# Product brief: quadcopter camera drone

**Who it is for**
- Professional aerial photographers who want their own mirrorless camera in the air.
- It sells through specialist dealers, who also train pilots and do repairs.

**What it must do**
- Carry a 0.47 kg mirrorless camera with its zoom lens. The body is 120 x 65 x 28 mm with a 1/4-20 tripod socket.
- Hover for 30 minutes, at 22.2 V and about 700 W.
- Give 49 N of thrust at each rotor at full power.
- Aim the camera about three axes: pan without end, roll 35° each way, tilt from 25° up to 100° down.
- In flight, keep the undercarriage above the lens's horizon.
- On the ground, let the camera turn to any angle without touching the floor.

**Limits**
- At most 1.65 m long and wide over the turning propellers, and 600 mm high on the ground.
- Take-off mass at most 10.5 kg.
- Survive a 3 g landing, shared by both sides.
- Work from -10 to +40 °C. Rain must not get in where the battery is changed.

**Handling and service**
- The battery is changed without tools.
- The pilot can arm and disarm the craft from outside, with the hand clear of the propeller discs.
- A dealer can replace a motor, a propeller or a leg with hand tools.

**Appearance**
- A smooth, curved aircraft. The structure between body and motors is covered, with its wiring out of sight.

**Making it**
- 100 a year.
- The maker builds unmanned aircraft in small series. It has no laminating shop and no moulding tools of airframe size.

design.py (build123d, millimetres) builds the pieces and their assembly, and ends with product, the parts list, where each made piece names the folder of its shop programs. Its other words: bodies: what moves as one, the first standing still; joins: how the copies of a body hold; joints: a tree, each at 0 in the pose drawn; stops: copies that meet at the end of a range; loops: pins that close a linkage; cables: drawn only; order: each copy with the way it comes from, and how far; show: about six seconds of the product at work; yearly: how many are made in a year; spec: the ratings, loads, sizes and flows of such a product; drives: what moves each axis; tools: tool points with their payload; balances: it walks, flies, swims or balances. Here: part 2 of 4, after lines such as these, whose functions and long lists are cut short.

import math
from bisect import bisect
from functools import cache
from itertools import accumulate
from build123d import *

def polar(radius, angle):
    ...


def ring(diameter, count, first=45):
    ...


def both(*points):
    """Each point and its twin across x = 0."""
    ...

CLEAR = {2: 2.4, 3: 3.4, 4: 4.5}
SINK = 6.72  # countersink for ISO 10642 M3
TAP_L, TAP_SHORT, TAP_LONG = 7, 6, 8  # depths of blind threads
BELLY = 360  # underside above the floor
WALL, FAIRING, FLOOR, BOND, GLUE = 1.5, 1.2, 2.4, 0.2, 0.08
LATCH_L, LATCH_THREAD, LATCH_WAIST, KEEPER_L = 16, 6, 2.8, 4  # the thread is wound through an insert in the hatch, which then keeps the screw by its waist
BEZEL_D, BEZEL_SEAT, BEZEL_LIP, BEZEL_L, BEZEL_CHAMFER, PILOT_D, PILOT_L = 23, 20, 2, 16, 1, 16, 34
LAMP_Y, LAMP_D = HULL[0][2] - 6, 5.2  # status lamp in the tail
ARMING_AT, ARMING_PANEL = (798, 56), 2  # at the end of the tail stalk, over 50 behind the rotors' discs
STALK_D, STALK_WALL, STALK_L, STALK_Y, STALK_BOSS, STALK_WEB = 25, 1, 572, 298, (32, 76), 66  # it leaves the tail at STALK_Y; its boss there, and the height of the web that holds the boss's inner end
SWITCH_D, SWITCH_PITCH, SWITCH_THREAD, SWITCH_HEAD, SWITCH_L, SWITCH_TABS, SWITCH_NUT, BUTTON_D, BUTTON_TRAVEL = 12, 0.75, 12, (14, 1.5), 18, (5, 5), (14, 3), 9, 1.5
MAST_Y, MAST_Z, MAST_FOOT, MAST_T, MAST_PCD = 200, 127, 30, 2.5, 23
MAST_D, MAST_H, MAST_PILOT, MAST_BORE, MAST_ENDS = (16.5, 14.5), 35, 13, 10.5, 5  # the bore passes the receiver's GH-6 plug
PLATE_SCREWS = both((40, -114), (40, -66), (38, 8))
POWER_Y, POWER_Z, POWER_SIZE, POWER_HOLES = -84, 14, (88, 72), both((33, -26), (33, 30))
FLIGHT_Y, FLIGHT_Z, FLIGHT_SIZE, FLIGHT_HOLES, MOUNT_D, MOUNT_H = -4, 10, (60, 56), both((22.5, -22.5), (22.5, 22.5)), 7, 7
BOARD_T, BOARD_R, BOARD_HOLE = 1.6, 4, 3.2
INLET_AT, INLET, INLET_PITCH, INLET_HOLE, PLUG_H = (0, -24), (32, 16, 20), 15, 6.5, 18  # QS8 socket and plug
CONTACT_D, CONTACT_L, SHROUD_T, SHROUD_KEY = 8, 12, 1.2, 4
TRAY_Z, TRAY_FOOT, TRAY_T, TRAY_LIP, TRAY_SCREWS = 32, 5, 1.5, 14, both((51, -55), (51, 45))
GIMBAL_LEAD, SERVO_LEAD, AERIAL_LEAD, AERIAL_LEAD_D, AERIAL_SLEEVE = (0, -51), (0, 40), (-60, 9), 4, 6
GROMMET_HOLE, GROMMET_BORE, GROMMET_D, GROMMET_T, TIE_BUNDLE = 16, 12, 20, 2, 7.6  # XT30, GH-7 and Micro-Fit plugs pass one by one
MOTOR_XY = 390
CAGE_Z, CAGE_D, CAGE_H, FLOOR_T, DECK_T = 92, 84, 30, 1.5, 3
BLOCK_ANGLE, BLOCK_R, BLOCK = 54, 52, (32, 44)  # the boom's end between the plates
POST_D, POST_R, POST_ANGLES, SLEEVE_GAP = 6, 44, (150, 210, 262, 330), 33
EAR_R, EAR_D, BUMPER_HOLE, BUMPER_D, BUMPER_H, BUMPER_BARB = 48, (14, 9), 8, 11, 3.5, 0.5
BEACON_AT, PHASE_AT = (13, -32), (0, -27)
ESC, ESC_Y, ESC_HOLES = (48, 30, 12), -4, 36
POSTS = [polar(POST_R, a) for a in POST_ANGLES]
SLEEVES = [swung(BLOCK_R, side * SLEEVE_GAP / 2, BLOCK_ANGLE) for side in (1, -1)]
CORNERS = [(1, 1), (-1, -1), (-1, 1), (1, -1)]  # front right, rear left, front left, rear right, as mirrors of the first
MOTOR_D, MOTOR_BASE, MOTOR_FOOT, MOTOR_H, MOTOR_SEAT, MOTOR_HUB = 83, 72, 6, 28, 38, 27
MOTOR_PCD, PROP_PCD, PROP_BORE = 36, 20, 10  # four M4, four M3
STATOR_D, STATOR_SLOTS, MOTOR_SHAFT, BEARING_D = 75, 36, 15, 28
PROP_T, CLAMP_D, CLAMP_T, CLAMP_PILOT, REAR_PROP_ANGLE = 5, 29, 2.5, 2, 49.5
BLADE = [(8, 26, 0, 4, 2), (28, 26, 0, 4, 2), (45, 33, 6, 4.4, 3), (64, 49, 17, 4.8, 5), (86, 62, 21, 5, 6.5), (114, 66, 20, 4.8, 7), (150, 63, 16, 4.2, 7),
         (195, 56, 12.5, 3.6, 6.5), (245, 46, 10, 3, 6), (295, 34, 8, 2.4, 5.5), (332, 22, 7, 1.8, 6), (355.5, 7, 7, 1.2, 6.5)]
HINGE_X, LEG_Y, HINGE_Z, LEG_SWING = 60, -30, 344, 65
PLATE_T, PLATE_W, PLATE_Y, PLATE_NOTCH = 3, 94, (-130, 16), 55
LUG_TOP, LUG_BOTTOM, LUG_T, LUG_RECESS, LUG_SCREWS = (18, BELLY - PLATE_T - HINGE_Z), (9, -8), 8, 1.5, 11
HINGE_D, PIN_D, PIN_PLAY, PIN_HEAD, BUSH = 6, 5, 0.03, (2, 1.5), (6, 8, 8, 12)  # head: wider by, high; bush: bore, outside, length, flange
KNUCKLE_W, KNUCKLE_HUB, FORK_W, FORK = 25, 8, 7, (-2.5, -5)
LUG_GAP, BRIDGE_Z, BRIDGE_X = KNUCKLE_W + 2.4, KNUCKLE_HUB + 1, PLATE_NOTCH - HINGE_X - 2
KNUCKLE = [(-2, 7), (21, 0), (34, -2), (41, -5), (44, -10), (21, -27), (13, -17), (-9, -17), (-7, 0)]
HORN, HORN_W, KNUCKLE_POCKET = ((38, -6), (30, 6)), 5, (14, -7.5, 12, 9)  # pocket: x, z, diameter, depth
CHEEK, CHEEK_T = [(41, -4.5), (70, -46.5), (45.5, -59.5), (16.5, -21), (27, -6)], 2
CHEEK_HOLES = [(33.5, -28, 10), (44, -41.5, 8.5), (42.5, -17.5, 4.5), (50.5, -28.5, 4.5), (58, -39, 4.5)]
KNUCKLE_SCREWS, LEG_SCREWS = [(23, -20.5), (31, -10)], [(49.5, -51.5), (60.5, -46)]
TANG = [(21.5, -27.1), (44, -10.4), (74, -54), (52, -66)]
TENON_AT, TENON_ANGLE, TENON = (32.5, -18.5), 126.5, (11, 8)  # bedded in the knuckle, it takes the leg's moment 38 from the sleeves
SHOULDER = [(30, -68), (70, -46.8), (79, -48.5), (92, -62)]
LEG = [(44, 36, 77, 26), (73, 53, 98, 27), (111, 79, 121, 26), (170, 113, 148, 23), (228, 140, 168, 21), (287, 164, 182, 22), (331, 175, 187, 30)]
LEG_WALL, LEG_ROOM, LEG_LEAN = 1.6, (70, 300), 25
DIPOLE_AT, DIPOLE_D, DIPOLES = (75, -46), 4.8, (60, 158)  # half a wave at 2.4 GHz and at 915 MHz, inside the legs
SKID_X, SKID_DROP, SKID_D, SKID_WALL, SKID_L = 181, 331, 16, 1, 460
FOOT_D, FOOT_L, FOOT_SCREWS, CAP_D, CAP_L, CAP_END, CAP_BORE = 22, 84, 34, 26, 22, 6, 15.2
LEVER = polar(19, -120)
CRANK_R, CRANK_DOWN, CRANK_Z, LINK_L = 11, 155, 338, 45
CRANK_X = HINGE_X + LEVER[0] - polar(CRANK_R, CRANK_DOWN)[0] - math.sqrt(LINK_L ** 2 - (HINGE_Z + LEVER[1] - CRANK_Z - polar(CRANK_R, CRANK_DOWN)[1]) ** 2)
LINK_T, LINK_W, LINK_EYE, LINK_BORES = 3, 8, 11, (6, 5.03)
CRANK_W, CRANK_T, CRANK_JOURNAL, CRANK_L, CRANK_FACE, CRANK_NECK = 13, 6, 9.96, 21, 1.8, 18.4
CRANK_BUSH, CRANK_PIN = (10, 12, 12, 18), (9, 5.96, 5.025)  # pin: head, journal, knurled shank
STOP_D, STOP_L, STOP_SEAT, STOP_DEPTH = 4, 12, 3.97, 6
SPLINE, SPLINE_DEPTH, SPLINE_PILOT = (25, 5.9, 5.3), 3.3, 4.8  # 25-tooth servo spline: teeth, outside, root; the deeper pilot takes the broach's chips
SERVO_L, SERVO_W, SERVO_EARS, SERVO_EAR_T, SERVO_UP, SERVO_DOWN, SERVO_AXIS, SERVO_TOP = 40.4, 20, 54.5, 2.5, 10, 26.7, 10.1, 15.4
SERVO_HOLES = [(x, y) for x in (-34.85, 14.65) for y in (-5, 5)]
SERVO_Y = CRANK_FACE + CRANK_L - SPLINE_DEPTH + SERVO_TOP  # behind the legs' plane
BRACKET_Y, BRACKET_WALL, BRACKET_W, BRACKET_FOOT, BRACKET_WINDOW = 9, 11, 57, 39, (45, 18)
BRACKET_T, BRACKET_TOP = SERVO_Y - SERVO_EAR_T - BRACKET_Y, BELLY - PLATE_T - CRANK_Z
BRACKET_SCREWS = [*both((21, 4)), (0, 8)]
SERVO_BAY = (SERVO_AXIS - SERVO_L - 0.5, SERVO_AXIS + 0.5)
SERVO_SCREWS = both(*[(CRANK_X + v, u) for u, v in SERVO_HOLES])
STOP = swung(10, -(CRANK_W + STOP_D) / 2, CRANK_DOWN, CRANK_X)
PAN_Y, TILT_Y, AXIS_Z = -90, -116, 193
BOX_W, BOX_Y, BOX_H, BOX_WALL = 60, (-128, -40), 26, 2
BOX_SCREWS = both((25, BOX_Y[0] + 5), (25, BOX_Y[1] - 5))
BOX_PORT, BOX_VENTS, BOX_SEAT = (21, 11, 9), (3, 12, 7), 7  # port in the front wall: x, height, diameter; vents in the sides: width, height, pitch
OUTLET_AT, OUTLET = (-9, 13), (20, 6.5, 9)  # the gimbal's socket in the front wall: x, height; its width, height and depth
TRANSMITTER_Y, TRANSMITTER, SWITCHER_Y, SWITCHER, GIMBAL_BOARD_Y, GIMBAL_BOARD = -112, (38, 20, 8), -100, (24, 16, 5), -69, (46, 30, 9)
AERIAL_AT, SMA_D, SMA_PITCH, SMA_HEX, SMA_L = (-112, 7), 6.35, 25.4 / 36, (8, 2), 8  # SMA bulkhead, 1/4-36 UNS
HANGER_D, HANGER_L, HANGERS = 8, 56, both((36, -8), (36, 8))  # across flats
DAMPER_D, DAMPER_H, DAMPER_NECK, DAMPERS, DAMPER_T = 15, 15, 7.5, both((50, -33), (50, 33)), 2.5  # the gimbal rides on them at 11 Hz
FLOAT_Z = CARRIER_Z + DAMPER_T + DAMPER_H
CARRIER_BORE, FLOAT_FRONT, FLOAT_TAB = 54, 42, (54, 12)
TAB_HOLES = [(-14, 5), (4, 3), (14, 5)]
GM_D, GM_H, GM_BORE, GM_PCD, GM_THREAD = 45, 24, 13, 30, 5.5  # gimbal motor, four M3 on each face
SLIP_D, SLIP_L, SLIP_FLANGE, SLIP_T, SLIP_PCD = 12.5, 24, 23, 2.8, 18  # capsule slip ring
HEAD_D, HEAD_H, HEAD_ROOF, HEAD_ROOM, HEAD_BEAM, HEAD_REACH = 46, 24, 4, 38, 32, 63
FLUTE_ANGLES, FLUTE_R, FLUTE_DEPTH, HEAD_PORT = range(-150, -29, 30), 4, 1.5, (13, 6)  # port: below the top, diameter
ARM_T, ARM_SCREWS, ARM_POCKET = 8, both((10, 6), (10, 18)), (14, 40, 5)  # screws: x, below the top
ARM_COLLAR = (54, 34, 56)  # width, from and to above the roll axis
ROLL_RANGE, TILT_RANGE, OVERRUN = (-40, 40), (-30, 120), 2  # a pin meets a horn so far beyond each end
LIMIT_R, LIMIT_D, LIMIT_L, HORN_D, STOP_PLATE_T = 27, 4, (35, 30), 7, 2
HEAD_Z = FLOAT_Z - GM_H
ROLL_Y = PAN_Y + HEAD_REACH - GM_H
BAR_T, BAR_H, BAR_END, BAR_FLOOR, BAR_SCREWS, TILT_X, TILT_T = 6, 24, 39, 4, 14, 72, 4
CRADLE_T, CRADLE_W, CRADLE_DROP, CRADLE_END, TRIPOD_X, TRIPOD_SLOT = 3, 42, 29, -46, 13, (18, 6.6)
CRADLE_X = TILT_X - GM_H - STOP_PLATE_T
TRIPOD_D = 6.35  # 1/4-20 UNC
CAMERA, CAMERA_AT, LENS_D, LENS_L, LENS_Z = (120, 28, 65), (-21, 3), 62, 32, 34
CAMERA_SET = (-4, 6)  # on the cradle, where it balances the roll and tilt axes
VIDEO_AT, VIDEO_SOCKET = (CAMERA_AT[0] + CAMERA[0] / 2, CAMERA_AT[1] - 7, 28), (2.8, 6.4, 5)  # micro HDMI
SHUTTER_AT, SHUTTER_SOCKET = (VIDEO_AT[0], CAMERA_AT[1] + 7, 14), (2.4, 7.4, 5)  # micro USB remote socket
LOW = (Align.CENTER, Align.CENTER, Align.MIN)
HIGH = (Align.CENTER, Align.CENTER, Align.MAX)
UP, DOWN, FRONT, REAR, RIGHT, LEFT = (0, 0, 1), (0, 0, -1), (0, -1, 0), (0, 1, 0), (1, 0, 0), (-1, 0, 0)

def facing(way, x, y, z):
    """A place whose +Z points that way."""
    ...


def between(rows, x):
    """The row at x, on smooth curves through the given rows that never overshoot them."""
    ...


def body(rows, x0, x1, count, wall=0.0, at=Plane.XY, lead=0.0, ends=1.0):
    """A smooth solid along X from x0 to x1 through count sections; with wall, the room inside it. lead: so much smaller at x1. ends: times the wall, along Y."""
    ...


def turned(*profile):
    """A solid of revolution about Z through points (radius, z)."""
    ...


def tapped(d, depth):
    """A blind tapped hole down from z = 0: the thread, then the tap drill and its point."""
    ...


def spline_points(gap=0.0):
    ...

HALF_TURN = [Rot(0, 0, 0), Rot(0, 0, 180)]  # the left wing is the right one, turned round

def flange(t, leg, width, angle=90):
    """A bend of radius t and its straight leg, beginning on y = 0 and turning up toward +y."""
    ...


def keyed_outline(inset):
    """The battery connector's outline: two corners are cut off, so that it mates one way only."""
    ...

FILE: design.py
def make_battery_socket():
    """The male half, which is dead while the plug is out: two pins in a shroud."""
    outside, inside, floor = keyed_outline(0), keyed_outline(SHROUD_T), INLET[2] - CONTACT_L - 1
    with BuildPart() as socket:
        extrude(outside, amount=INLET[2])
        extrude(Pos(0, 0, floor) * inside, amount=INLET[2], mode=Mode.SUBTRACT)
        with GridLocations(INLET_PITCH, 0, 2, 1):
            Cylinder(CONTACT_D / 2 + 0.01, floor + CONTACT_L, align=LOW)
            Cylinder(INLET_HOLE / 2 - 0.15, BOARD_T + 2, align=HIGH)  # solder posts
    return socket.part


def make_battery_plug():
    """The female half, on the pack's leads: its live contacts lie sunk in a nose that enters the shroud."""
    grip, nose = keyed_outline(0), keyed_outline(SHROUD_T + 0.1)
    with BuildPart() as plug:
        extrude(grip, amount=PLUG_H)
        extrude(nose, amount=-CONTACT_L - 0.5)
        with GridLocations(INLET_PITCH, 0, 2, 1):
            Cylinder(CONTACT_D / 2, CONTACT_L + 1, align=HIGH, mode=Mode.SUBTRACT)
    return plug.part


def make_arming_switch():
    """Origin on the panel's front."""
    with BuildPart() as switch:
        Cylinder(SWITCH_HEAD[0] / 2, SWITCH_HEAD[1], align=LOW)
        chamfer(switch.edges().sort_by(Axis.Z)[-1], 0.8)
        Cylinder(SWITCH_D / 2, SWITCH_THREAD, align=HIGH)
        Cylinder(SWITCH_D / 2 - 1, SWITCH_L, align=HIGH)
        with Locations((0, 0, -SWITCH_L)), GridLocations(SWITCH_TABS[0], 0, 2, 1):
            Box(0.5, 2.2, SWITCH_TABS[1], align=HIGH)
        with Locations((0, 0, SWITCH_HEAD[1])):
            Hole(BUTTON_D / 2 + 0.1, BUTTON_TRAVEL + 2.6)
    return switch.part


def make_arming_button():
    with BuildPart() as button:
        with Locations((0, 0, SWITCH_HEAD[1] + 0.3)):
            Cylinder(BUTTON_D / 2, 2.8, align=HIGH)
        fillet(button.edges().sort_by(Axis.Z)[-1], 0.25)
    return button.part


def make_stalk_end():
    """It closes the tail stalk and holds the arming switch. Origin on its rear face."""
    spigot = STALK_D / 2 - STALK_WALL - BOND
    with BuildPart() as end:
        Cylinder(STALK_D / 2, ARMING_PANEL, align=HIGH)
        Cylinder(spigot, SWITCH_THREAD, align=HIGH)
        with Locations((0, 0, -ARMING_PANEL)):
            Cylinder(spigot - WALL, SWITCH_THREAD, align=HIGH, mode=Mode.SUBTRACT)
        Hole(SWITCH_D / 2 + 0.1)
    return end.part


def make_board_mount():
    with BuildPart() as mount:
        Cylinder(MOUNT_D / 2, MOUNT_H, align=LOW)
        Cylinder(1.5, 5, align=HIGH)
        with Locations((0, 0, MOUNT_H)):
            Hole(1.5, 5.2)
    return mount.part


def make_grommet():
    """The panel lies between z = 0 and GROMMET_T."""
    with BuildPart() as grommet:
        with Locations((0, 0, -GROMMET_T / 2), (0, 0, 1.5 * GROMMET_T)):
            Cylinder(GROMMET_D / 2, GROMMET_T)
        fillet(grommet.edges().filter_by(GeomType.CIRCLE), 0.8)
        Cylinder(GROMMET_HOLE / 2, GROMMET_T, align=LOW)
        Hole(GROMMET_BORE / 2)
    return grommet.part


def make_cable_tie():
    with BuildPart() as tie:
        Cylinder(TIE_BUNDLE / 2 + 1.3, 4.8)
        with Locations((0, TIE_BUNDLE / 2 + 3)):
            Box(7.5, 6, 8)
            Box(7.5, 3.4, 5.4, mode=Mode.SUBTRACT)
        Hole(TIE_BUNDLE / 2)
    return tie.part


def make_pilot_camera():
    with BuildPart() as camera:
        Cylinder(PILOT_D / 2 - 0.05, PILOT_L, align=HIGH)
        Cone(3, PILOT_D / 2 - 2, 2, align=HIGH, mode=Mode.SUBTRACT)
        with Locations((0, 0, -5)):
            Sphere(4.5)
    return camera.part


# ================================================================ cages, motors and propellers
def cage_plan(ear):
    with BuildSketch() as plan:
        Circle(CAGE_D / 2)
        with Locations(*[Rot(0, 0, a) * Pos(POST_R / 2, 0) for a in POST_ANGLES]):
            SlotCenterToCenter(POST_R, POST_D + 3)
        SlotCenterToCenter(2 * EAR_R, ear)
        with Locations(Rot(0, 0, BLOCK_ANGLE) * Pos(BLOCK_R - 8, 0)):
            RectangleRounded(BLOCK[0] + 2, BLOCK[1], 8)
        with Locations(*POSTS, *SLEEVES):
            Circle(CLEAR[3] / 2, mode=Mode.SUBTRACT)
    return plan.sketch


def make_motor_deck():
    plan = cage_plan(EAR_D[0])
    with BuildPart() as deck:
        with BuildSketch():
            add(plan)
            Circle(11, mode=Mode.SUBTRACT)
            with Locations(*ring(MOTOR_PCD, 4)):
                Circle(CLEAR[4] / 2, mode=Mode.SUBTRACT)
            with PolarLocations(-PHASE_AT[1], 4):  # air and the phase leads
                SlotOverall(28, 15, rotation=90, mode=Mode.SUBTRACT)
            with Locations(*both((EAR_R, 0))):
                Circle(BUMPER_HOLE / 2, mode=Mode.SUBTRACT)
        extrude(amount=DECK_T / 2, both=True)
    return deck.part


def make_cage_floor():
    plan = cage_plan(EAR_D[1])
    with BuildPart() as floor:
        with BuildSketch():
            add(plan)
            with Locations(*both((ESC_HOLES / 2, ESC_Y), (EAR_R, 0))):
                Circle(CLEAR[3] / 2, mode=Mode.SUBTRACT)
            with Locations(BEACON_AT):
                Circle(LAMP_D / 2, mode=Mode.SUBTRACT)
            with Locations((0, ESC_Y)):
                Circle(11, mode=Mode.SUBTRACT)
            with Locations((-8, 25), (-12, -28), *both((31, 0))):
                Circle(7, mode=Mode.SUBTRACT)
        extrude(amount=FLOOR_T / 2, both=True)
    return floor.part


def make_bumper():
    head, neck, seat, high = BUMPER_D / 2, BUMPER_HOLE / 2, DECK_T / 2, DECK_T / 2 + BUMPER_H
    with BuildPart() as bumper:
        with BuildSketch(Plane.XZ):
            Polygon((2, -high), (neck - 1, -high), (neck + BUMPER_BARB, -seat - 1), (neck + BUMPER_BARB, -seat), (neck, -seat), (neck, seat), (head, seat), (head, seat + 1), (neck - 1, high), (2, high), align=None)
        revolve(axis=Axis.Z)
    return bumper.part


def make_speed_controller():
    with BuildPart() as esc:
        Box(*ESC, align=LOW)
        with Locations((0, 0, ESC[2])), GridLocations(4.5, 0, 7, 1):
            Box(1.5, ESC[1] - 4, 6, align=LOW)  # cooling fins
        with Locations(*both((20, -7, ESC[2]))):
            Cylinder(4, 12, align=LOW)  # capacitors
        with Locations(*[facing(DOWN, x, 0, 0) for x, in both((ESC_HOLES / 2,))]):
            Hole(1.5, 6)
    return esc.part


def make_phase_socket():
    with BuildPart() as socket:
        with BuildSketch(Plane.XY.offset(2)):
            with Locations((0, PHASE_AT[1] - ESC_Y + 4)):
                RectangleRounded(22, 8, 2)
        extrude(amount=13)
    return socket.part


def make_motor_base():
    with BuildPart() as base:
        Cylinder(MOTOR_BASE / 2, MOTOR_FOOT, align=LOW)
        Cylinder(BEARING_D / 2 + 1.5, MOTOR_H - 4, align=LOW)  # bearing tube
        with PolarLocations(-PHASE_AT[1], 4):
            Cylinder(7, MOTOR_FOOT, align=LOW, mode=Mode.SUBTRACT)
        with Locations(*ring(MOTOR_PCD, 4)):
            Cylinder(2, MOTOR_FOOT, align=LOW, mode=Mode.SUBTRACT)
        Hole(MOTOR_SHAFT / 2 + 0.05)
    return base.part


def make_motor_windings():
    with BuildPart() as stator:
        with BuildSketch(Plane.XY.offset(MOTOR_FOOT + 3)):
            Circle(STATOR_D / 2)
            Circle(BEARING_D / 2 + 1.5, mode=Mode.SUBTRACT)
            with PolarLocations(STATOR_D / 2 - 5, STATOR_SLOTS):
                Rectangle(14, 1.4, mode=Mode.SUBTRACT)
        extrude(amount=13)
    return stator.part


def make_motor_bell():
    rim, gap, skirt = MOTOR_D / 2, STATOR_D / 2 + 0.4, MOTOR_FOOT + 0.5
    with BuildPart() as bell:
        with BuildSketch(Plane.XZ):
            Polygon((0, 1), (MOTOR_SHAFT / 2, 1), (MOTOR_SHAFT / 2, MOTOR_H - 3.8), (BEARING_D / 2, MOTOR_H - 3.8), (22, MOTOR_H + 1), (gap, MOTOR_H - 2.5), (gap, skirt), (rim - 1, skirt), (rim, skirt + 1),
                    (rim, MOTOR_H - 1), (rim - 1.5, MOTOR_H), (20, MOTOR_H + 4), (MOTOR_HUB / 2, MOTOR_H + 4), (MOTOR_HUB / 2, MOTOR_SEAT), (PROP_BORE / 2 - 0.03, MOTOR_SEAT),
                    (PROP_BORE / 2 - 0.03, MOTOR_SEAT + 2.5), (0, MOTOR_SEAT + 2.5), align=None)
        revolve(axis=Axis.Z)
        with Locations((0, 0, MOTOR_H)), PolarLocations(29.5, 8):
            Cylinder(6.5, 12, mode=Mode.SUBTRACT)  # air windows
        with Locations((0, 0, MOTOR_SEAT)), Locations(*ring(PROP_PCD, 4)):
            Hole(1.5, 7)
    return bell.part


def blade(hand):
    """One blade along +X; hand 1 turns anticlockwise seen from above."""
    wires = []
    for r, chord, angle, thick, rise in BLADE:
        back, face = ([(0, -hand * chord * u, thick * h) for u, h in zip((0, 0.1, 0.35, 0.7, 1), heights)] for heights in ((0, 0.45, 0.7, 0.42, 0), (0, -0.25, -0.3, -0.16, 0)))
        foil = Wire([Edge.make_spline(points, parameters=[0, 1, 2, 3, 4]) for points in (back, face)])
        wires.append(Pos(r, hand * 0.45 * chord, rise) * Rot(hand * angle, 0, 0) * foil)
    return Solid.make_loft(wires)


def make_propeller(hand):
    one = blade(hand)
    with BuildPart() as prop:
        Cylinder(CLAMP_D / 2 + 3, PROP_T, align=LOW)
        with PolarLocations(0, 2):
            add(one)
        Hole(PROP_BORE / 2)
        with Locations(*ring(PROP_PCD, 4)):
            Hole(1.6)
    return prop.part


def make_propeller_clamp():
    rim, pilot = CLAMP_D / 2, PROP_BORE / 2 - 0.05
    with BuildPart() as clamp:
        with BuildSketch(Plane.XZ):
            Polygon((0, -CLAMP_PILOT), (pilot - 0.5, -CLAMP_PILOT), (pilot, 0.5 - CLAMP_PILOT), (pilot, 0), (rim, 0), (rim, CLAMP_T), (0, CLAMP_T), align=None)
        revolve(axis=Axis.Z)
        with Locations(*ring(PROP_PCD, 4)):
            Hole(CLEAR[3] / 2)
    return clamp.part


# ================================================================ undercarriage
LUG_Y = (LUG_GAP + LUG_T - LUG_RECESS) / 2
BLOCK_SCREWS = [(x, y) for x in (-LUG_SCREWS, LUG_SCREWS) for y in (-LUG_Y, LUG_Y)]
PLATE_SINKS = [*both(*[(HINGE_X + x, LEG_Y + y) for x, y in BLOCK_SCREWS]), *[(x, LEG_Y + BRACKET_Y + y) for x, y in BRACKET_SCREWS], *[(x, PAN_Y + y) for x, y in HANGERS]]


def belly_plan():
    with BuildSketch() as plan:
        with Locations((0, sum(PLATE_Y) / 2)):
            RectangleRounded(PLATE_W, PLATE_Y[1] - PLATE_Y[0], 8)
        with Locations((0, LEG_Y)):
            RectangleRounded(2 * (HINGE_X + LUG_TOP[0]), LUG_GAP + 2 * LUG_T + 4, 3)
        with Locations(*both((PLATE_NOTCH + 20, LEG_Y))):  # the knuckles swing through
            RectangleRounded(40, LUG_GAP - 1, 2, mode=Mode.SUBTRACT)
        with Locations((0, TRANSMITTER_Y + TRANSMITTER[1] / 2 + 4)):  # the plate ahead of this window cools the video transmitter
            RectangleRounded(BOX_W - 14, 42, 8, align=(Align.CENTER, Align.MIN), mode=Mode.SUBTRACT)
        with Locations(GIMBAL_LEAD):  # round the grommet of the gimbal's lead
            RectangleRounded(34, 26, 6, mode=Mode.SUBTRACT)
        with Locations(*PLATE_SCREWS):
            Circle(CLEAR[4] / 2, mode=Mode.SUBTRACT)
    return plan.sketch


def make_belly_plate():
    plan = belly_plan()
    with BuildPart() as plate:
        extrude(plan, amount=-PLATE_T)
        with Locations(*PLATE_SINKS):
            CounterSinkHole(CLEAR[3] / 2, SINK / 2, counter_sink_angle=90)
        with Locations(*BOX_SCREWS):
            Hole(1.5)
    return plate.part


def make_hinge_block():
    half = LUG_GAP / 2 + LUG_T
    with BuildPart() as block:
        with BuildSketch(Plane.XZ) as side:
            Polygon(*both(LUG_TOP), *both(LUG_BOTTOM)[::-1], align=None)
            fillet(side.vertices().group_by(Axis.Y)[0], 4)
        extrude(amount=half, both=True)
        with BuildSketch(Plane.XZ.offset(half), Plane.XZ.offset(LUG_RECESS - half)) as recess:
            Polygon(*both((LUG_TOP[0] - 4, LUG_TOP[1] - 2.5)), *both((LUG_BOTTOM[0] - 2, LUG_BOTTOM[1] + 2.5))[::-1], align=None)
            fillet(recess.vertices(), 2.2)
        extrude(amount=-LUG_RECESS, mode=Mode.SUBTRACT)
        with Locations((0, 0, BRIDGE_Z)):
            Box(4 * LUG_TOP[0], LUG_GAP, 30, align=HIGH, mode=Mode.SUBTRACT)
        with BuildSketch():  # the knuckle swings up beside the bridge
            with Locations((BRIDGE_X + 20, 0)):
                RectangleRounded(40, LUG_GAP, 3.5)
        extrude(amount=LUG_TOP[1], mode=Mode.SUBTRACT)
        with Locations(Plane.XZ):
            Hole(HINGE_D / 2)
        with Locations(*[(x, y, LUG_TOP[1]) for x, y in BLOCK_SCREWS]):
            add(tapped(3, TAP_SHORT), mode=Mode.SUBTRACT)
    return block.part


PIN_GRIP = LUG_GAP + 2 * (LUG_T - LUG_RECESS)
CLIPS = {4: (9, 0.7, 0.8), 8: (16, 1, 1.1)}  # DIN 6799, by the groove's diameter: outside, thickness, width of the groove
CLIP_GROOVE, CRANK_GROOVE, CLIP_PLAY = 4, 8, 0.3
CLIP_SLOT = CLIPS[CLIP_GROOVE][2]


def headed_pin(d, grip):
    shank, head, groove = (d - PIN_PLAY) / 2, (d + PIN_HEAD[0]) / 2, -grip - CLIP_PLAY
    with BuildPart() as pin:
        with BuildSketch(Plane.XZ):
            Polygon((0, PIN_HEAD[1]), (head, PIN_HEAD[1]), (head, 0), (shank, 0), (shank, groove), (CLIP_GROOVE / 2, groove), (CLIP_GROOVE / 2, groove - CLIP_SLOT),
                    (shank, groove - CLIP_SLOT), (shank, groove - 2), (shank - 0.5, groove - 2.5), (0, groove - 2.5), align=None)
        revolve(axis=Axis.Z)
    return pin.part


def make_hinge_pin():
    return headed_pin(HINGE_D, PIN_GRIP)


def make_link_pin():
    return headed_pin(PIN_D, KNUCKLE_W)


def make_knuckle():
    half = KNUCKLE_W / 2
    with BuildPart() as knuckle:
        with BuildSketch(Plane.XZ) as side:
            Polygon(*KNUCKLE[::-1], align=None)
            Circle(KNUCKLE_HUB)
            with Locations(LEVER):
                Circle(LINK_EYE / 2)
            SlotCenterPoint([sum(c) / 2 for c in zip(*HORN)], HORN[1], HORN_W)
            offset(amount=3.2)  # the cutter's radius in every inside corner
            offset(amount=-3.2)
            with Locations(TENON_AT):
                SlotOverall(*TENON, rotation=TENON_ANGLE, mode=Mode.SUBTRACT)
        extrude(amount=half, both=True)
        with BuildSketch(Plane.XY.offset(FORK[1])):  # fork for the link
            with Locations((FORK[0] + FORK_W / 2 - 20, 0)):
                SlotOverall(40, FORK_W)
        extrude(amount=-30, mode=Mode.SUBTRACT)
        with Locations(Plane.XZ):
            Hole(BUSH[1] / 2)
            with Locations(LEVER):
                Hole(PIN_D / 2)
        for way in (FRONT, REAR):
            with Locations(facing(way, KNUCKLE_POCKET[0], way[1] * half, KNUCKLE_POCKET[1])):
                Hole(KNUCKLE_POCKET[2] / 2, KNUCKLE_POCKET[3])
            with Locations(*[facing(way, x, way[1] * half, z) for x, z in KNUCKLE_SCREWS]):
                add(tapped(3, TAP_L), mode=Mode.SUBTRACT)
    return knuckle.part


def make_cheek():
    with BuildPart() as cheek:
        with BuildSketch() as flat:
            Polygon(*CHEEK[::-1], align=None)
            fillet(flat.vertices(), 1.5)
            for x, z, d in CHEEK_HOLES:
                with Locations((x, z)):
                    Circle(d / 2, mode=Mode.SUBTRACT)
            with Locations(*KNUCKLE_SCREWS, *LEG_SCREWS):
                Circle(CLEAR[3] / 2, mode=Mode.SUBTRACT)
        extrude(amount=CHEEK_T)
    return cheek.part


DIPOLE = Pos(DIPOLE_AT[0], 0, DIPOLE_AT[1]) * Rot(0, 180 - LEG_LEAN, 0)  # +Z points down the leg


def make_leg():
    """Z runs along the leg, which leans by LEG_LEAN in the aircraft."""
    rows = [(drop, inner, outer, -half, half, (2.6, 2.6), 0) for drop, inner, outer, half in LEG]
    hanging = Plane((0, 0, 0), x_dir=DOWN, z_dir=FRONT)
    with BuildPart() as leg:
        add(body(rows, LEG[0][0], LEG[-1][0], 14, at=hanging))
        with BuildSketch(Plane.XZ):
            Polygon(*SHOULDER, (SHOULDER[-1][0], 0), (SHOULDER[0][0], 0), align=None)
        extrude(amount=FOOT_L, both=True, mode=Mode.SUBTRACT)
        with BuildSketch(Plane.XZ):
            Polygon(*TANG[::-1], align=None)
            with Locations(TENON_AT):
                SlotOverall(*(size - BOND for size in TENON), rotation=TENON_ANGLE)
        extrude(amount=KNUCKLE_W / 2, both=True)
        with Locations(facing(FRONT, SKID_X, 0, -SKID_DROP)):
            Cylinder(FOOT_D / 2, FOOT_L)
            Hole(SKID_D / 2 + 0.2, FOOT_L)
        add(body(rows, *LEG_ROOM, 12, LEG_WALL, hanging), mode=Mode.SUBTRACT)
        with Locations(DIPOLE * Pos(0, 0, 12), (between(rows, LEG_ROOM[1])[2] - 6, 0, -LEG_ROOM[1] - 11)):  # the aerial's seat above, a drain below
            Cylinder(DIPOLE_D / 2 + BOND, 34, mode=Mode.SUBTRACT)
        with Locations(*[facing(FRONT, x, 0, z) for x, z in LEG_SCREWS]):
            Cylinder(POST_D / 2 + BOND, KNUCKLE_W, mode=Mode.SUBTRACT)
        for y in (-FOOT_SCREWS, FOOT_SCREWS):
            for way in (LEFT, RIGHT):
                with Locations(facing(way, SKID_X + way[0] * (FOOT_D / 2 - 1), y, -SKID_DROP)):
                    Hole(CLEAR[3] / 2, 5)
                    Cylinder(4, 2, align=LOW, mode=Mode.SUBTRACT)
    with BuildPart() as upright:
        add(leg.part, rotation=(0, LEG_LEAN, 0))
    return upright.part


def make_skid():
    with BuildPart() as skid:
        with BuildSketch(Plane.XZ):
            Circle(SKID_D / 2)
            Circle(SKID_D / 2 - SKID_WALL, mode=Mode.SUBTRACT)
        extrude(amount=SKID_L / 2, both=True)
        with Locations(*[facing(RIGHT, 0, y, 0) for y in (-FOOT_SCREWS, FOOT_SCREWS)]):
            Cylinder(CLEAR[3] / 2, 2 * SKID_D, mode=Mode.SUBTRACT)
    return skid.part


def make_skid_cap():
    with BuildPart() as cap:
        with Locations((0, 0, CAP_END)):
            Cylinder(CAP_D / 2, CAP_L, align=HIGH)
        fillet(cap.edges().filter_by(GeomType.CIRCLE), 4)
        Cylinder(CAP_BORE / 2, CAP_L, align=HIGH, mode=Mode.SUBTRACT)
    return cap.part


def make_servo_bracket():
    """Origin on the front face, midway between the cranks."""
    with BuildPart() as bracket:
        with BuildSketch(Plane.XZ) as front:
            with Locations((0, (BRACKET_TOP - BRACKET_FOOT) / 2)):
                Rectangle(BRACKET_W, BRACKET_TOP + BRACKET_FOOT)
            fillet(front.vertices().group_by(Axis.Y)[0], 3)
            with Locations((0, SERVO_BAY[0] + BRACKET_WINDOW[1] / 2 + 2)):
                RectangleRounded(*BRACKET_WINDOW, 4, mode=Mode.SUBTRACT)
        extrude(amount=-BRACKET_T)
        with Locations((0, BRACKET_WALL + BRACKET_T / 2, sum(SERVO_BAY) / 2)):
            Box(2 * BRACKET_W, BRACKET_T, SERVO_BAY[1] - SERVO_BAY[0], mode=Mode.SUBTRACT)
        with Locations(Plane.XZ):
            with Locations(*both((CRANK_X, 0))):
                Hole(CRANK_BUSH[1] / 2)
            with Locations(*both(STOP)):
                Hole(STOP_SEAT / 2, STOP_DEPTH + 1)
        with Locations(*[facing(REAR, x, BRACKET_T, z) for x, z in SERVO_SCREWS]):
            add(tapped(4, TAP_L), mode=Mode.SUBTRACT)
        with Locations(*[(x, y, BRACKET_TOP) for x, y in BRACKET_SCREWS]):
            add(tapped(3, TAP_SHORT), mode=Mode.SUBTRACT)
    return bracket.part


def make_crank():
    """The web's front is z = 0 and the pin lies on +x; the journal points down, at the servo."""
    with BuildPart() as crank:
        with BuildSketch():
            SlotCenterPoint((CRANK_R / 2, 0), (CRANK_R, 0), CRANK_W)
        extrude(amount=-CRANK_T)
        Cylinder(CRANK_JOURNAL / 2, CRANK_L, align=HIGH)
        chamfer(crank.edges().group_by(Axis.Z)[0], 0.5)
        with BuildSketch(Plane.XY.offset(-CRANK_NECK)):  # a clip holds the crank, so the servo pulls straight off
            Circle(CRANK_JOURNAL)
            Circle(CRANK_GROOVE / 2, mode=Mode.SUBTRACT)
        extrude(amount=-CLIPS[CRANK_GROOVE][2], mode=Mode.SUBTRACT)
        Hole(CLEAR[3] / 2)
        with Locations((CRANK_R, 0)):
            Hole(PIN_D / 2)
        with BuildSketch(Plane.XY.offset(-CRANK_L)):
            Polygon(*spline_points(), align=None)
        extrude(amount=SPLINE_DEPTH, mode=Mode.SUBTRACT)
        with Locations((0, 0, -CRANK_L)):
            Cylinder(SPLINE[2] / 2, SPLINE_PILOT, align=LOW, mode=Mode.SUBTRACT)
    return crank.part


CRANK_PIN_L = CRANK_FACE + LINK_T / 2 + 0.2


def make_crank_pin():
    head, journal, shank = (d / 2 for d in CRANK_PIN)
    with BuildPart() as pin:
        with BuildSketch(Plane.XZ):
            Polygon((0, 0.2 - CRANK_T), (shank - 0.4, 0.2 - CRANK_T), (shank, 0.8 - CRANK_T), (shank, 0), (journal, 0), (journal, CRANK_PIN_L), (head, CRANK_PIN_L), (head, CRANK_PIN_L + 1.5), (0, CRANK_PIN_L + 1.5), align=None)
        revolve(axis=Axis.Z)
    return pin.part


def link_plan(bores):
    with BuildSketch() as plan:
        with Locations((LINK_L / 2, 0)):
            Rectangle(LINK_L, LINK_W)
        for x, bore in zip((0, LINK_L), bores):
            with Locations((x, 0)):
                Circle(LINK_EYE / 2)
                Circle(bore / 2, mode=Mode.SUBTRACT)
    return plan.sketch


def make_link():
    plan = link_plan(LINK_BORES)
    with BuildPart() as link:
        extrude(plan, amount=LINK_T / 2, both=True)
    return link.part


def make_servo_case():
    mid = SERVO_AXIS - SERVO_L / 2
    with BuildPart() as case:
        with Locations((mid, 0, -SERVO_DOWN)):
            Box(SERVO_L, SERVO_W, SERVO_UP + SERVO_DOWN, align=LOW)
        fillet(case.edges().filter_by(Axis.Z), 1)
        with BuildSketch():
            with Locations((mid, 0)):
                RectangleRounded(SERVO_EARS, SERVO_W, 1.6)
            with Locations(*SERVO_HOLES):
                Circle(2.2, mode=Mode.SUBTRACT)
        extrude(amount=SERVO_EAR_T)
        with Locations((0, 0, SERVO_UP)):
            Cylinder(6.5, 1.6, align=LOW)
            Cylinder(SPLINE[1] / 2 + 0.1, 8, mode=Mode.SUBTRACT)
    return case.part


def make_servo_output():
    with BuildPart() as output:
        with Locations((0, 0, SERVO_UP - 3.9)):
            Cylinder(SPLINE[1] / 2, 5.5, align=LOW)
        with BuildSketch(Plane.XY.offset(SERVO_UP + 1.6)):
            Polygon(*spline_points(-0.02), align=None)
        extrude(amount=SERVO_TOP - SERVO_UP - 1.6)
        with Locations((0, 0, SERVO_TOP)):
            Hole(1.5, 4.8)
    return output.part


# ================================================================ gimbal
def make_gimbal_box():
    """Origin on its underside, on the fuselage's centre."""
    length, mid = BOX_Y[1] - BOX_Y[0], sum(BOX_Y) / 2
    with BuildPart() as box:
        with BuildSketch():
            with Locations((0, mid)):
                RectangleRounded(BOX_W, length, 5)
        extrude(amount=BOX_H)
        chamfer(box.edges().group_by(Axis.Z)[0], 1)
        with BuildSketch(Plane.XY.offset(BOX_WALL)):
            with Locations((0, mid)):
                Rectangle(BOX_W - 2 * BOX_WALL, length - 2 * BOX_WALL)
            with Locations(*BOX_SCREWS):
                RectangleRounded(10, 10, 3, mode=Mode.SUBTRACT)
        extrude(amount=BOX_H, mode=Mode.SUBTRACT)
        with Locations(*[facing(DOWN, x, y, 0) for x, y in BOX_SCREWS]):  # screwed on from below
            CounterBoreHole(CLEAR[3] / 2, 3.25, BOX_H - BOX_SEAT)
        with Locations((0, PAN_Y)):
            Hole(2)  # drain
        with Locations(facing(FRONT, BOX_PORT[0], BOX_Y[0], BOX_PORT[1])):
            Hole(BOX_PORT[2] / 2, 0.5)
        with Locations(facing(FRONT, OUTLET_AT[0], BOX_Y[0], OUTLET_AT[1])):
            Box(OUTLET[0] + BOND, OUTLET[1] + BOND, BOX_WALL, align=HIGH, mode=Mode.SUBTRACT)
        with BuildSketch(Plane.YZ):
            with Locations((mid, BOX_H / 2)), GridLocations(BOX_VENTS[2], 0, 5, 1):
                SlotOverall(BOX_VENTS[1], BOX_VENTS[0], rotation=90)
        extrude(amount=BOX_W, both=True, mode=Mode.SUBTRACT)
        with Locations(facing(RIGHT, BOX_W / 2, *AERIAL_AT)):
            Hole(3.4, BOX_WALL)  # SMA bulkhead
    return box.part


def make_gimbal_socket():
    """Origin on the box's front; +Z outward."""
    width, height, depth = OUTLET
    with BuildPart() as socket:
        Box(width + 2, height + 2, 1, align=LOW)
        Box(width, height, depth, align=HIGH)
        with BuildSketch(Plane.XY.offset(1)) as mouth:
            Rectangle(width - 1.6, height - 1.6)
            chamfer(mouth.vertices().group_by(Axis.Y)[0], 1.2)  # the key
        extrude(amount=-6, mode=Mode.SUBTRACT)
    return socket.part


def make_gimbal_plug():
    width, height, _ = OUTLET
    with BuildPart() as plug:
        with BuildSketch(Plane.XY.offset(1)) as nose:
            Rectangle(width - 1.58, height - 1.58)
            chamfer(nose.vertices().group_by(Axis.Y)[0], 1.2)
        extrude(amount=-5.5)
        with Locations((0, 0, 1)):
            Box(width, height, 5, align=LOW)
    return plug.part


AERIAL_ELBOW, AERIAL_ROD, AERIAL_LEAN = (30, 0, -12), 62, 29


def make_aerial_socket():
    with BuildPart() as socket:
        with BuildSketch():
            RegularPolygon(SMA_HEX[0] / 2, 6, major_radius=False)
        extrude(amount=-SMA_HEX[1])
        Cylinder(SMA_D / 2, SMA_L, align=LOW)
    return socket.part


def make_panel_nut(thread, flats, height):
    with BuildPart() as nut:
        with BuildSketch():
            RegularPolygon(flats / 2, 6, major_radius=False)
            Circle(thread / 2, mode=Mode.SUBTRACT)
        extrude(amount=height)
    return nut.part


def make_aerial_base():
    """Origin on the box's wall, +X outward."""
    elbow, neck = Vector(AERIAL_ELBOW), Vector(SMA_L + 1, 0, 0)
    with BuildPart() as base:
        with Locations(facing(RIGHT, SMA_HEX[1], 0, 0)):
            Cylinder(4.5, SMA_L, align=LOW)
            Cylinder(SMA_D / 2, 4.5, align=LOW, mode=Mode.SUBTRACT)
        with Locations(Plane(neck, z_dir=elbow - neck).location):
            Cylinder(4, (elbow - neck).length, align=LOW)
        with Locations(elbow):
            Sphere(5.5)
            with Locations(Rot(0, 180 - AERIAL_LEAN, 0)):
                Cylinder(2.5, 8, align=LOW, mode=Mode.SUBTRACT)
    return base.part


def make_aerial_rod():
    with BuildPart() as rod:
        Cylinder(2.5, AERIAL_ROD, align=LOW)
        with Locations((0, 0, 8)):
            Cone(2.6, 3.6, AERIAL_ROD - 8, align=LOW)
        fillet(rod.edges().group_by(Axis.Z)[-1], 2)
    return rod.part


def make_hanger():
    with BuildPart() as post:
        with BuildSketch():
            RegularPolygon(HANGER_D / 2, 6, major_radius=False)
        extrude(amount=HANGER_L)
        rim = HANGER_D / 2 - 0.2
        add(turned((0, 0), (rim, 0), (rim + 1, 1), (rim + 1, HANGER_L - 1), (rim, HANGER_L), (0, HANGER_L)), mode=Mode.INTERSECT)
        with Locations((0, 0, HANGER_L), facing(DOWN, 0, 0, 0)):
            add(tapped(3, TAP_LONG), mode=Mode.SUBTRACT)
    return post.part

def damper_cross(hub, arm):
    with BuildSketch() as plan:
        Circle(hub / 2)
        for x, y in DAMPERS:
            SlotCenterPoint((x / 2, y / 2), (x, y), arm)
        with Locations(*DAMPERS):
            Circle(DAMPER_D / 2 + 0.5)
    return plan.sketch


def make_damper_carrier():
    cross = damper_cross(CARRIER_BORE + 14, 14)
    with BuildPart() as carrier:
        with BuildSketch():
            add(cross)
            RectangleRounded(2 * HANGERS[0][0] + 10, 56, 4)
            Circle(CARRIER_BORE / 2, mode=Mode.SUBTRACT)
            with Locations(*DAMPERS):
                Circle(DAMPER_NECK / 2, mode=Mode.SUBTRACT)
            with Locations(*HANGERS):
                Circle(CLEAR[3] / 2, mode=Mode.SUBTRACT)
        extrude(amount=DAMPER_T)
    return carrier.part


SLIP_SCREWS = ring(SLIP_PCD, 2, 0)


def float_plan(reach):
    cross = damper_cross(GM_D + 5, 13)
    with BuildSketch() as plan:
        add(cross)
        Rectangle(FLOAT_TAB[0], reach, align=(Align.CENTER, Align.MAX))
        Circle(GM_BORE / 2, mode=Mode.SUBTRACT)
        with Locations(*DAMPERS):
            Circle(DAMPER_NECK / 2, mode=Mode.SUBTRACT)
        with Locations(*ring(GM_PCD, 4)):
            Circle(CLEAR[3] / 2, mode=Mode.SUBTRACT)
    return plan.sketch


TAB_HOLE_Z = 8


def make_floating_plate():
    plan, tab = float_plan(FLOAT_FRONT), flange(DAMPER_T, FLOAT_TAB[1] - 2 * DAMPER_T, FLOAT_TAB[0])
    with BuildPart() as plate:
        extrude(plan, amount=DAMPER_T)
        with Locations(Pos(0, -FLOAT_FRONT) * Rot(0, 0, 180)):
            add(tab)
        for x, d in TAB_HOLES:
            with Locations(facing(FRONT, x, -FLOAT_FRONT - 2 * DAMPER_T, TAB_HOLE_Z)):
                Hole(d / 2, DAMPER_T)
        with Locations(*SLIP_SCREWS):
            Hole(1)
    return plate.part


def make_damper():
    """A hollow silicone ball, as the gimbal's weight presses it; a lip at each end is pulled through its plate."""
    rim, neck, seat = DAMPER_D / 2, DAMPER_NECK / 2, DAMPER_H / 2
    with BuildPart() as damper:
        with BuildSketch(Plane.XZ):
            Polygon((rim - 1.5, 0), (rim, 0), (rim, seat - 2), (rim - 1.5, seat), (neck, seat), (neck, seat + DAMPER_T), (neck + 1.5, seat + DAMPER_T), (neck, seat + DAMPER_T + 2),
                    (neck - 1.5, seat + DAMPER_T + 2), (neck - 1.5, seat - 1.5), (rim - 1.5, seat - 2.5), align=None)
        revolve(axis=Axis.Z)
        mirror(about=Plane.XY)
    return damper.part


def make_gimbal_stator():
    with BuildPart() as stator:
        with BuildSketch(Plane.XZ):
            Polygon((GM_BORE / 2, 0), (GM_D / 2 - 0.6, 0), (GM_D / 2, 0.6), (GM_D / 2, 6.5), (12, 6.5), (12, 8), (19, 8), (19, 16.5), (12, 16.5), (12, 17.3), (8.05, 17.3), (8.05, 2), (GM_BORE / 2, 2), align=None)
        revolve(axis=Axis.Z)
        with Locations(*ring(GM_PCD, 4)):
            Cylinder(1.5, GM_THREAD, align=LOW, mode=Mode.SUBTRACT)
    return stator.part


def make_gimbal_rotor():
    with BuildPart() as rotor:
        with BuildSketch(Plane.XZ):
            Polygon((GM_BORE / 2, 2.2), (8, 2.2), (8, 17.5), (19.3, 17.5), (19.3, 7), (GM_D / 2, 7), (GM_D / 2, GM_H - 2), (GM_D / 2 - 2, GM_H), (GM_BORE / 2, GM_H), align=None)
        revolve(axis=Axis.Z)
        with Locations((0, 0, GM_H)), Locations(*ring(GM_PCD, 4)):
            Hole(1.5, GM_THREAD)
    return rotor.part


def make_slip_ring_case():
    with BuildPart() as case:
        Cylinder(SLIP_FLANGE / 2, SLIP_T, align=LOW)
        Cylinder(SLIP_D / 2, SLIP_L, align=HIGH)
        with Locations(*SLIP_SCREWS):
            Hole(CLEAR[2] / 2)
        with Locations((0, 0, -SLIP_L)):
            Cylinder(2.55, 8, align=LOW, mode=Mode.SUBTRACT)
    return case.part


def make_slip_ring_rotor():
    with BuildPart() as rotor:
        with Locations((0, 0, 7.9 - SLIP_L)):
            Cylinder(2.5, 16, align=HIGH)
        with Locations((0, 0, -DAMPER_T - GM_H)):
            Cylinder(GM_BORE / 2 - 0.03, HEAD_ROOF, align=HIGH)  # driving collar
    return rotor.part


def make_pan_head():
    """Origin on the pan rotor's face."""
    with BuildPart() as head:
        with BuildSketch() as plan:
            Circle(HEAD_D / 2)
            Rectangle(HEAD_BEAM, HEAD_REACH, align=(Align.CENTER, Align.MIN))
            fillet(plan.vertices().group_by(Axis.Y)[0], 5.5)
            with Locations(*[polar(HEAD_D / 2 + FLUTE_R - FLUTE_DEPTH, a) for a in FLUTE_ANGLES]):
                Circle(FLUTE_R, mode=Mode.SUBTRACT)
        extrude(amount=-HEAD_H)
        with BuildSketch(Plane.XY.offset(-HEAD_ROOF)):  # wire passage, open below
            Circle(HEAD_ROOM / 2)
            RectangleRounded(HEAD_BEAM - 5, HEAD_REACH - 11, 5.5, align=(Align.CENTER, Align.MIN))
        extrude(amount=-HEAD_H, mode=Mode.SUBTRACT)
        Hole(GM_BORE / 2)
        with Locations(*ring(GM_PCD, 4)):
            Hole(CLEAR[3] / 2, HEAD_ROOF)
        with Locations(facing(RIGHT, HEAD_D / 2, 0, -HEAD_PORT[0])):
            Hole(HEAD_PORT[1] / 2, 6)
        with Locations(*[facing(REAR, x, HEAD_REACH, -z) for x, z in ARM_SCREWS]):
            add(tapped(3, TAP_L), mode=Mode.SUBTRACT)
    return head.part


def motor_seat():
    """The hollow shaft's hole and the four screw holes of a gimbal motor."""
    with BuildSketch() as holes:
        Circle(GM_BORE / 2)
        with Locations(*ring(GM_PCD, 4)):
            Circle(CLEAR[3] / 2)
    return holes.sketch


def make_pan_arm():
    """Origin on the roll axis; the motor sits on z = 0, and +Y is up."""
    height, seat = HEAD_Z - AXIS_Z, motor_seat()
    with BuildPart() as arm:
        with BuildSketch() as plan:
            Circle(HEAD_D / 2)
            Rectangle(HEAD_D, height, align=(Align.CENTER, Align.MIN))
            fillet(plan.vertices().group_by(Axis.Y)[-1], 6)
            with Locations((0, sum(ARM_COLLAR[1:]) / 2)):
                RectangleRounded(ARM_COLLAR[0], ARM_COLLAR[2] - ARM_COLLAR[1], 2)
            offset(amount=3.2)  # the cutter's radius in every inside corner
            offset(amount=-3.2)
            add(seat, mode=Mode.SUBTRACT)
            with Locations((0, LIMIT_R)):
                Circle(STOP_SEAT / 2, mode=Mode.SUBTRACT)
            with Locations(*[(x, height - z) for x, z in ARM_SCREWS]):
                Circle(CLEAR[3] / 2, mode=Mode.SUBTRACT)
        extrude(amount=-ARM_T)
        with BuildSketch():
            with Locations(*both((HEAD_D / 4 - 1, (height - HEAD_H + HEAD_D / 2) / 2))):
                RectangleRounded(*ARM_POCKET[:2], 3.5)
        extrude(amount=-ARM_POCKET[2], mode=Mode.SUBTRACT)
    return arm.part


def horns(pin, travel):
    """Two horns on the moving side of a joint; a fixed pin at that angle meets them just beyond the ends of the travel."""
    apart = OVERRUN + 2 * math.degrees(math.asin((LIMIT_D + HORN_D) / 4 / LIMIT_R))
    with BuildSketch() as pair:
        for angle in (pin - travel[0] + apart, pin - travel[1] - apart):
            SlotCenterPoint(polar(LIMIT_R - 5, angle), polar(LIMIT_R, angle), HORN_D)
    return pair.sketch


def gimbal_bar(length, thickness, stops=None):
    """A bar along +X from a motor seat on the origin, standing on z = 0."""
    seat = motor_seat()
    with BuildPart() as bar:
        with BuildSketch() as plan:
            Circle(BAR_END / 2)
            Rectangle(length, BAR_H, align=(Align.MIN, Align.CENTER))
            fillet(plan.vertices().group_by(Axis.X)[-2], 6)
            if stops:
                add(stops)
                offset(amount=3.2)  # the cutter's radius in every inside corner
                offset(amount=-3.2)
            add(seat, mode=Mode.SUBTRACT)
        extrude(amount=thickness)
    return bar.part


def make_roll_bar():
    plain = gimbal_bar(TILT_X, BAR_T, horns(90, ROLL_RANGE))
    with BuildPart() as bar:
        add(plain)
        with BuildSketch(Plane.XY.offset(BAR_T)):  # wire channel
            with Locations((BAR_END / 2, 0)):
                RectangleRounded(TILT_X - 12 - BAR_END / 2, BAR_H - 8, 3.5, align=(Align.MIN, Align.CENTER))
        extrude(amount=BAR_FLOOR - BAR_T, mode=Mode.SUBTRACT)
        with Locations(*[facing(RIGHT, TILT_X, y, BAR_T / 2) for y in (-BAR_SCREWS / 2, BAR_SCREWS / 2)]):
            add(tapped(3, TAP_L), mode=Mode.SUBTRACT)
    return bar.part


TILT_REACH = ROLL_Y - TILT_Y


def make_tilt_arm():
    plain = gimbal_bar(TILT_REACH, TILT_T)
    with BuildPart() as arm:
        add(plain)
        with Locations((TILT_REACH - BAR_T / 2, 0)), GridLocations(0, BAR_SCREWS, 1, 2):
            Hole(CLEAR[3] / 2)
        with Locations((LIMIT_R, 0)):
            Hole(STOP_SEAT / 2)
    return arm.part


def make_stop_plate():
    """Clamped between the tilt motor and the cradle; +X points to the rear, and +Y up."""
    seat, stops = motor_seat(), horns(0, TILT_RANGE)
    with BuildPart() as plate:
        with BuildSketch():
            Circle(CRADLE_W / 2)
            add(stops)
            add(seat, mode=Mode.SUBTRACT)
        extrude(amount=STOP_PLATE_T)
    return plate.part


CRADLE_BEND = CRADLE_X - 2 * CRADLE_T  # where the base begins to turn up


def make_cradle():
    """Origin under the base, below the crossing of the roll and tilt axes."""
    axis = CRADLE_DROP + CRADLE_T
    upright = flange(CRADLE_T, axis - 2 * CRADLE_T, CRADLE_W)
    with BuildPart() as cradle:
        with BuildSketch() as base:
            with Locations((CRADLE_END, 0)):
                Rectangle(CRADLE_BEND - CRADLE_END, CRADLE_W, align=(Align.MIN, Align.CENTER))
            fillet(base.vertices().group_by(Axis.X)[0], 8)
            with Locations(CAMERA_SET), Locations((TRIPOD_X, 0)):
                SlotOverall(*TRIPOD_SLOT, rotation=90, mode=Mode.SUBTRACT)  # balances the camera fore and aft
            with Locations((-10, 0)):
                RectangleRounded(20, 20, 5, mode=Mode.SUBTRACT)
        extrude(amount=CRADLE_T)
        with Locations(Pos(CRADLE_BEND, 0) * Rot(0, 0, -90)):
            add(upright)
        with Locations(facing(LEFT, CRADLE_X - CRADLE_T, 0, axis)):
            Cylinder(CRADLE_W / 2, CRADLE_T, align=HIGH)
            Hole(GM_BORE / 2, CRADLE_T)
            with Locations(*ring(GM_PCD, 4)):
                CounterSinkHole(CLEAR[3] / 2, SINK / 2, CRADLE_T, 90)
    return cradle.part


LENS = facing(FRONT, 0, CAMERA_AT[1] - CAMERA[1] / 2, LENS_Z)


def make_camera():
    """The body with its lens. Origin on its underside, below the lens axis and abreast of the tripod socket."""
    (x, y), barrel = CAMERA_AT, lens_barrel()
    left, front = x - CAMERA[0] / 2, y - CAMERA[1] / 2
    with BuildPart() as camera:
        with Locations(CAMERA_AT):
            Box(*CAMERA, align=LOW)
        fillet(camera.edges(), 3)
        with BuildPart() as grip:
            with Locations((left + 17, front - 3)):
                Box(33, 30, 53, align=LOW)
            fillet(grip.edges().filter_by(Axis.Z), 10)
            fillet(grip.edges().group_by(Axis.Z)[-1], 3)
        with Locations((left + 14, front - 8, 53)):
            Cylinder(6, 4, align=LOW)  # shutter button
        with Locations((left + 12, y + 2, CAMERA[2]), (left + 33, y + 2, CAMERA[2])):
            Cylinder(8.5, 2, align=LOW)  # dials
        with Locations((2, y + 2, CAMERA[2])):
            Box(20, 18, 1.5, align=LOW)  # accessory shoe
        with Locations((x + 14, y + CAMERA[1] / 2, 26)):
            Box(78, 5, 42)  # screen
        with Locations((x + CAMERA[0] / 2 - 17, y + CAMERA[1] / 2, 55)):
            Box(24, 10, 13)  # viewfinder
        with Locations(facing(LEFT, left, y, 54)):
            Cylinder(2, 6, align=LOW)  # strap lug
        with Locations(facing(FRONT, -29, front, 13), facing(FRONT, -38, front, 55)):
            Cylinder(2.5, 1.5, align=LOW)  # lens release and focus lamp
        with Locations(facing(DOWN, TRIPOD_X, 0, 0)):
            Hole(TRIPOD_D / 2, 6.5)
        with Locations(facing(RIGHT, *VIDEO_AT)):
            Box(*VIDEO_SOCKET, align=HIGH, mode=Mode.SUBTRACT)
        with Locations(facing(RIGHT, *SHUTTER_AT)):
            Box(*SHUTTER_SOCKET, align=HIGH, mode=Mode.SUBTRACT)
        with Locations(LENS):
            add(barrel)
    return camera.part


def lens_barrel():
    rim = LENS_D / 2
    with BuildPart() as lens:
        with BuildSketch(Plane.XZ):
            Polygon((0, 0), (rim - 2, 0), (rim - 2, 3), (rim, 4), (rim, 14), (rim - 0.6, 14), (rim - 0.6, 15), (rim, 15), (rim, LENS_L - 5), (rim - 4, LENS_L - 5), (rim - 4, LENS_L - 1), (22, LENS_L - 1), (22, LENS_L - 3),
                    (20, LENS_L - 3), (20, LENS_L), (17, LENS_L), (15, LENS_L - 3), (11, LENS_L - 3), (10, LENS_L - 6), (0, LENS_L - 6), align=None)
        revolve(axis=Axis.Z)
    return lens.part


def make_lens_ring():
    rim = LENS_D / 2
    with BuildPart() as trim:
        with BuildSketch(Plane.XZ):
            Polygon((rim - 4, LENS_L - 5), (rim, LENS_L - 5), (rim, LENS_L - 2), (rim - 2, LENS_L), (rim - 4, LENS_L), align=None)
        revolve(axis=Axis.Z)
    return trim.part


def make_lens_glass():
    with BuildPart() as glass:
        with BuildSketch(Plane.XZ):
            with BuildLine():
                Polyline((0, LENS_L - 3), (0, LENS_L - 6), (9.8, LENS_L - 6))
                RadiusArc((9.8, LENS_L - 6), (0, LENS_L - 3), -18)
            make_face()
        revolve(axis=Axis.Z)
    return glass.part


def make_video_plug():
    with BuildPart() as plug:
        with Locations((*VIDEO_AT[:2], 4)):
            Box(5.5, 10, 36, align=(Align.MIN, Align.CENTER, Align.MIN))
        fillet(plug.edges().filter_by(Axis.X), 2.5)
        with Locations(facing(RIGHT, *VIDEO_AT)):
            Box(VIDEO_SOCKET[0] + 0.02, VIDEO_SOCKET[1] + 0.02, VIDEO_SOCKET[2] - 0.5, align=HIGH)
    return plug.part


def make_shutter_plug():
    with BuildPart() as plug:
        with Locations(SHUTTER_AT):
            Box(5.5, 7, 14, align=(Align.MIN, Align.CENTER, Align.CENTER))
        fillet(plug.edges().filter_by(Axis.X), 2)
        with Locations(facing(RIGHT, *SHUTTER_AT)):
            Box(SHUTTER_SOCKET[0] + 0.02, SHUTTER_SOCKET[1] + 0.02, SHUTTER_SOCKET[2] - 0.5, align=HIGH)
    return plug.part


# ================================================================ standard parts
HEADS = {("ISO4762", 2): (3.8, 2, 1.5), ("ISO7380", 3): (5.7, 1.65, 2), ("ISO7380", 4): (7.6, 2.2, 2.5), ("ISO10642", 3): (SINK, 1.86, 2)}


@cache
def make_screw(standard, d, length):
    head, high, key = HEADS[standard, d]
    crown = {"ISO4762": [(d / 2, 0), (head / 2, 0), (head / 2, high), (0, high)],
             "ISO7380": [(d / 2, 0), (head / 2, 0), (head / 2, 0.2 * high), (0.4 * head, 0.65 * high), (0.24 * head, high), (0, high)],
             "ISO10642": [(d / 2, -high), (head / 2, 0), (0, 0)]}[standard]
    with BuildPart() as screw:
        add(turned((0, -length), (d / 2, -length), *crown))
        with BuildSketch(Plane.XY.offset(crown[-1][1])):
            RegularPolygon(key / 2, 6, major_radius=False)
        extrude(amount=-0.6 * high, mode=Mode.SUBTRACT)
    return screw.part


@cache
def make_thumb_screw(d, length, head, collar, high):
    with BuildPart() as screw:
        Cylinder(d / 2, length, align=HIGH)
        Cylinder(collar / 2, high, align=LOW)
        with BuildSketch(Plane.XY.offset(high)):
            Circle(head / 2)
            with PolarLocations(head / 2, 20):
                Rectangle(0.7, 0.7, rotation=45, mode=Mode.SUBTRACT)
        extrude(amount=-3.5)
    return screw.part


def make_hatch_screw():
    plain = make_thumb_screw(4, LATCH_L, 16, 8, 9.5)
    with BuildPart() as screw:
        add(plain)
        with BuildSketch():  # the waist
            Circle(3)
            Circle(LATCH_WAIST / 2, mode=Mode.SUBTRACT)
        extrude(amount=LATCH_THREAD - LATCH_L, mode=Mode.SUBTRACT)
    return screw.part


@cache
def make_sleeve(outside, bore, length, align=LOW):
    with BuildPart() as sleeve:
        Cylinder(outside / 2, length, align=align)
        Hole(bore / 2)
    return sleeve.part


def make_lock_nut():
    with BuildPart() as nut:
        with BuildSketch():
            RegularPolygon(5.5 / 2, 6, major_radius=False)
        extrude(amount=2.4)
        Cylinder(2.6, 4, align=LOW)
        Hole(1.5)
    return nut.part


@cache
def make_bush(bore, outside, length, collar):
    with BuildPart() as bush:
        Cylinder(collar / 2, 1, align=LOW)
        Cylinder(outside / 2, length - 1, align=HIGH)
        Hole(bore / 2 + 0.01)
    return bush.part


@cache
def make_dowel(d, length):
    with BuildPart() as dowel:
        Cylinder(d / 2, length, align=LOW)
        chamfer(dowel.edges().filter_by(GeomType.CIRCLE), 0.1 * d)
    return dowel.part


@cache
def make_clip(groove):
    outside, thickness, _ = CLIPS[groove]
    with BuildPart() as clip:
        with BuildSketch():
            Circle(outside / 2)
            Circle(groove / 2, mode=Mode.SUBTRACT)
            Rectangle(outside, 0.85 * groove, align=(Align.MIN, Align.CENTER), mode=Mode.SUBTRACT)
        extrude(amount=thickness)
    return clip.part


def make_lamp():
    with BuildPart() as lamp:
        Cylinder(2.5, 8.6, align=LOW)
        fillet(lamp.edges().group_by(Axis.Z)[-1], 2.4)
        Cylinder(2.9, 1, align=LOW)
        Box(3, 0.5, 4, align=HIGH)
    return lamp.part


# ================================================================ places
SHELL = Pos(0, 0, BELLY)
SIDES = (1, -1)  # right, left
FLIPS = [*HALF_TURN, Rot(0, 180, 0), Rot(180, 0, 0)]  # a flat plate serves all four corners
FLOOR_Z = BELLY + CAGE_Z
DECK_Z = FLOOR_Z + FLOOR_T + CAGE_H
MOTOR_Z = DECK_Z + DECK_T
PLATE_Z = BELLY - PLATE_T
BOX_Z = PLATE_Z - BOX_H
TRAY_TOP = BELLY + TRAY_Z + TRAY_T
PUCK_Z = BELLY + MAST_Z + MAST_H


def cages(z, points=((0, 0),), way=UP):
    """Places in all four cages, from points of the front right one."""
    return [facing(way, sx * (MOTOR_XY + x), sy * (y - MOTOR_XY), z) for sx, sy in CORNERS for x, y in points]


def places(points, z, way=UP, y0=0):
    return [facing(way, x, y0 + y, z) for x, y, *_ in points]


def on_seat(seat, z, way):
    return [seat * facing(way, x, y, z) for x, y in ring(GM_PCD, 4)]


ROTORS = [at * Rot(0, 0, -sx * REAR_PROP_ANGLE * (sy < 0)) for at, (sx, sy) in zip(cages(MOTOR_Z), CORNERS)]
ESCS = [at * Rot(0, 0, 180 * (sy < 0)) for at, (sx, sy) in zip(cages(FLOOR_Z + FLOOR_T, [(0, ESC_Y)]), CORNERS)]
HINGES = [Pos(side * HINGE_X, LEG_Y, HINGE_Z) * Rot(0, 0, 90 - 90 * side) for side in SIDES]
CRANKS = [facing(FRONT, side * CRANK_X, LEG_Y + CRANK_FACE, CRANK_Z) * Rot(0, 0, 90 + side * (CRANK_DOWN - 90)) for side in SIDES]
SERVOS = [facing(FRONT, side * CRANK_X, LEG_Y + SERVO_Y, CRANK_Z) * Rot(0, 0, 90) for side in SIDES]
CRANK_PINS = [(at * Pos(CRANK_R, 0)).position for at in CRANKS]
LEVER_PINS = [Vector(side * (HINGE_X + LEVER[0]), LEG_Y, HINGE_Z + LEVER[1]) for side in SIDES]
LINKS = [Plane((a.X, LEG_Y, a.Z), x_dir=(b.X - a.X, 0, b.Z - a.Z), z_dir=FRONT).location for a, b in zip(CRANK_PINS, LEVER_PINS)]
PAN, ROLL, TILT = facing(DOWN, 0, PAN_Y, FLOAT_Z), facing(FRONT, 0, ROLL_Y + GM_H, AXIS_Z), facing(LEFT, TILT_X, TILT_Y, AXIS_Z)
GIMBAL = [PAN, ROLL, TILT]
SLIP = Pos(0, PAN_Y, FLOAT_Z + DAMPER_T)
SHOE = Pos(0, TILT_Y, AXIS_Z - CRADLE_DROP)
CAMERA_PLACE = SHOE * Pos(CAMERA_SET)
INLET_PLACE = SHELL * Pos(INLET_AT[0], POWER_Y + INLET_AT[1], POWER_Z + BOARD_T)
AERIAL = Pos(BOX_W / 2, AERIAL_AT[0], BOX_Z + AERIAL_AT[1])
OUTLET_PLACE = facing(FRONT, OUTLET_AT[0], BOX_Y[0], BOX_Z + OUTLET_AT[1])
DIPOLE_PLACES = [at * DIPOLE * Pos(0, 0, 2) for at in HINGES]


def faces(points, half):
    """Screw places on the front and the rear of both legs."""
    return [at * facing(way, x, way[1] * half, z) for at in HINGES for way in (FRONT, REAR) for x, z in points]


if __name__ == "__main__":
    button = lambda d, length: make_screw("ISO7380", d, length)
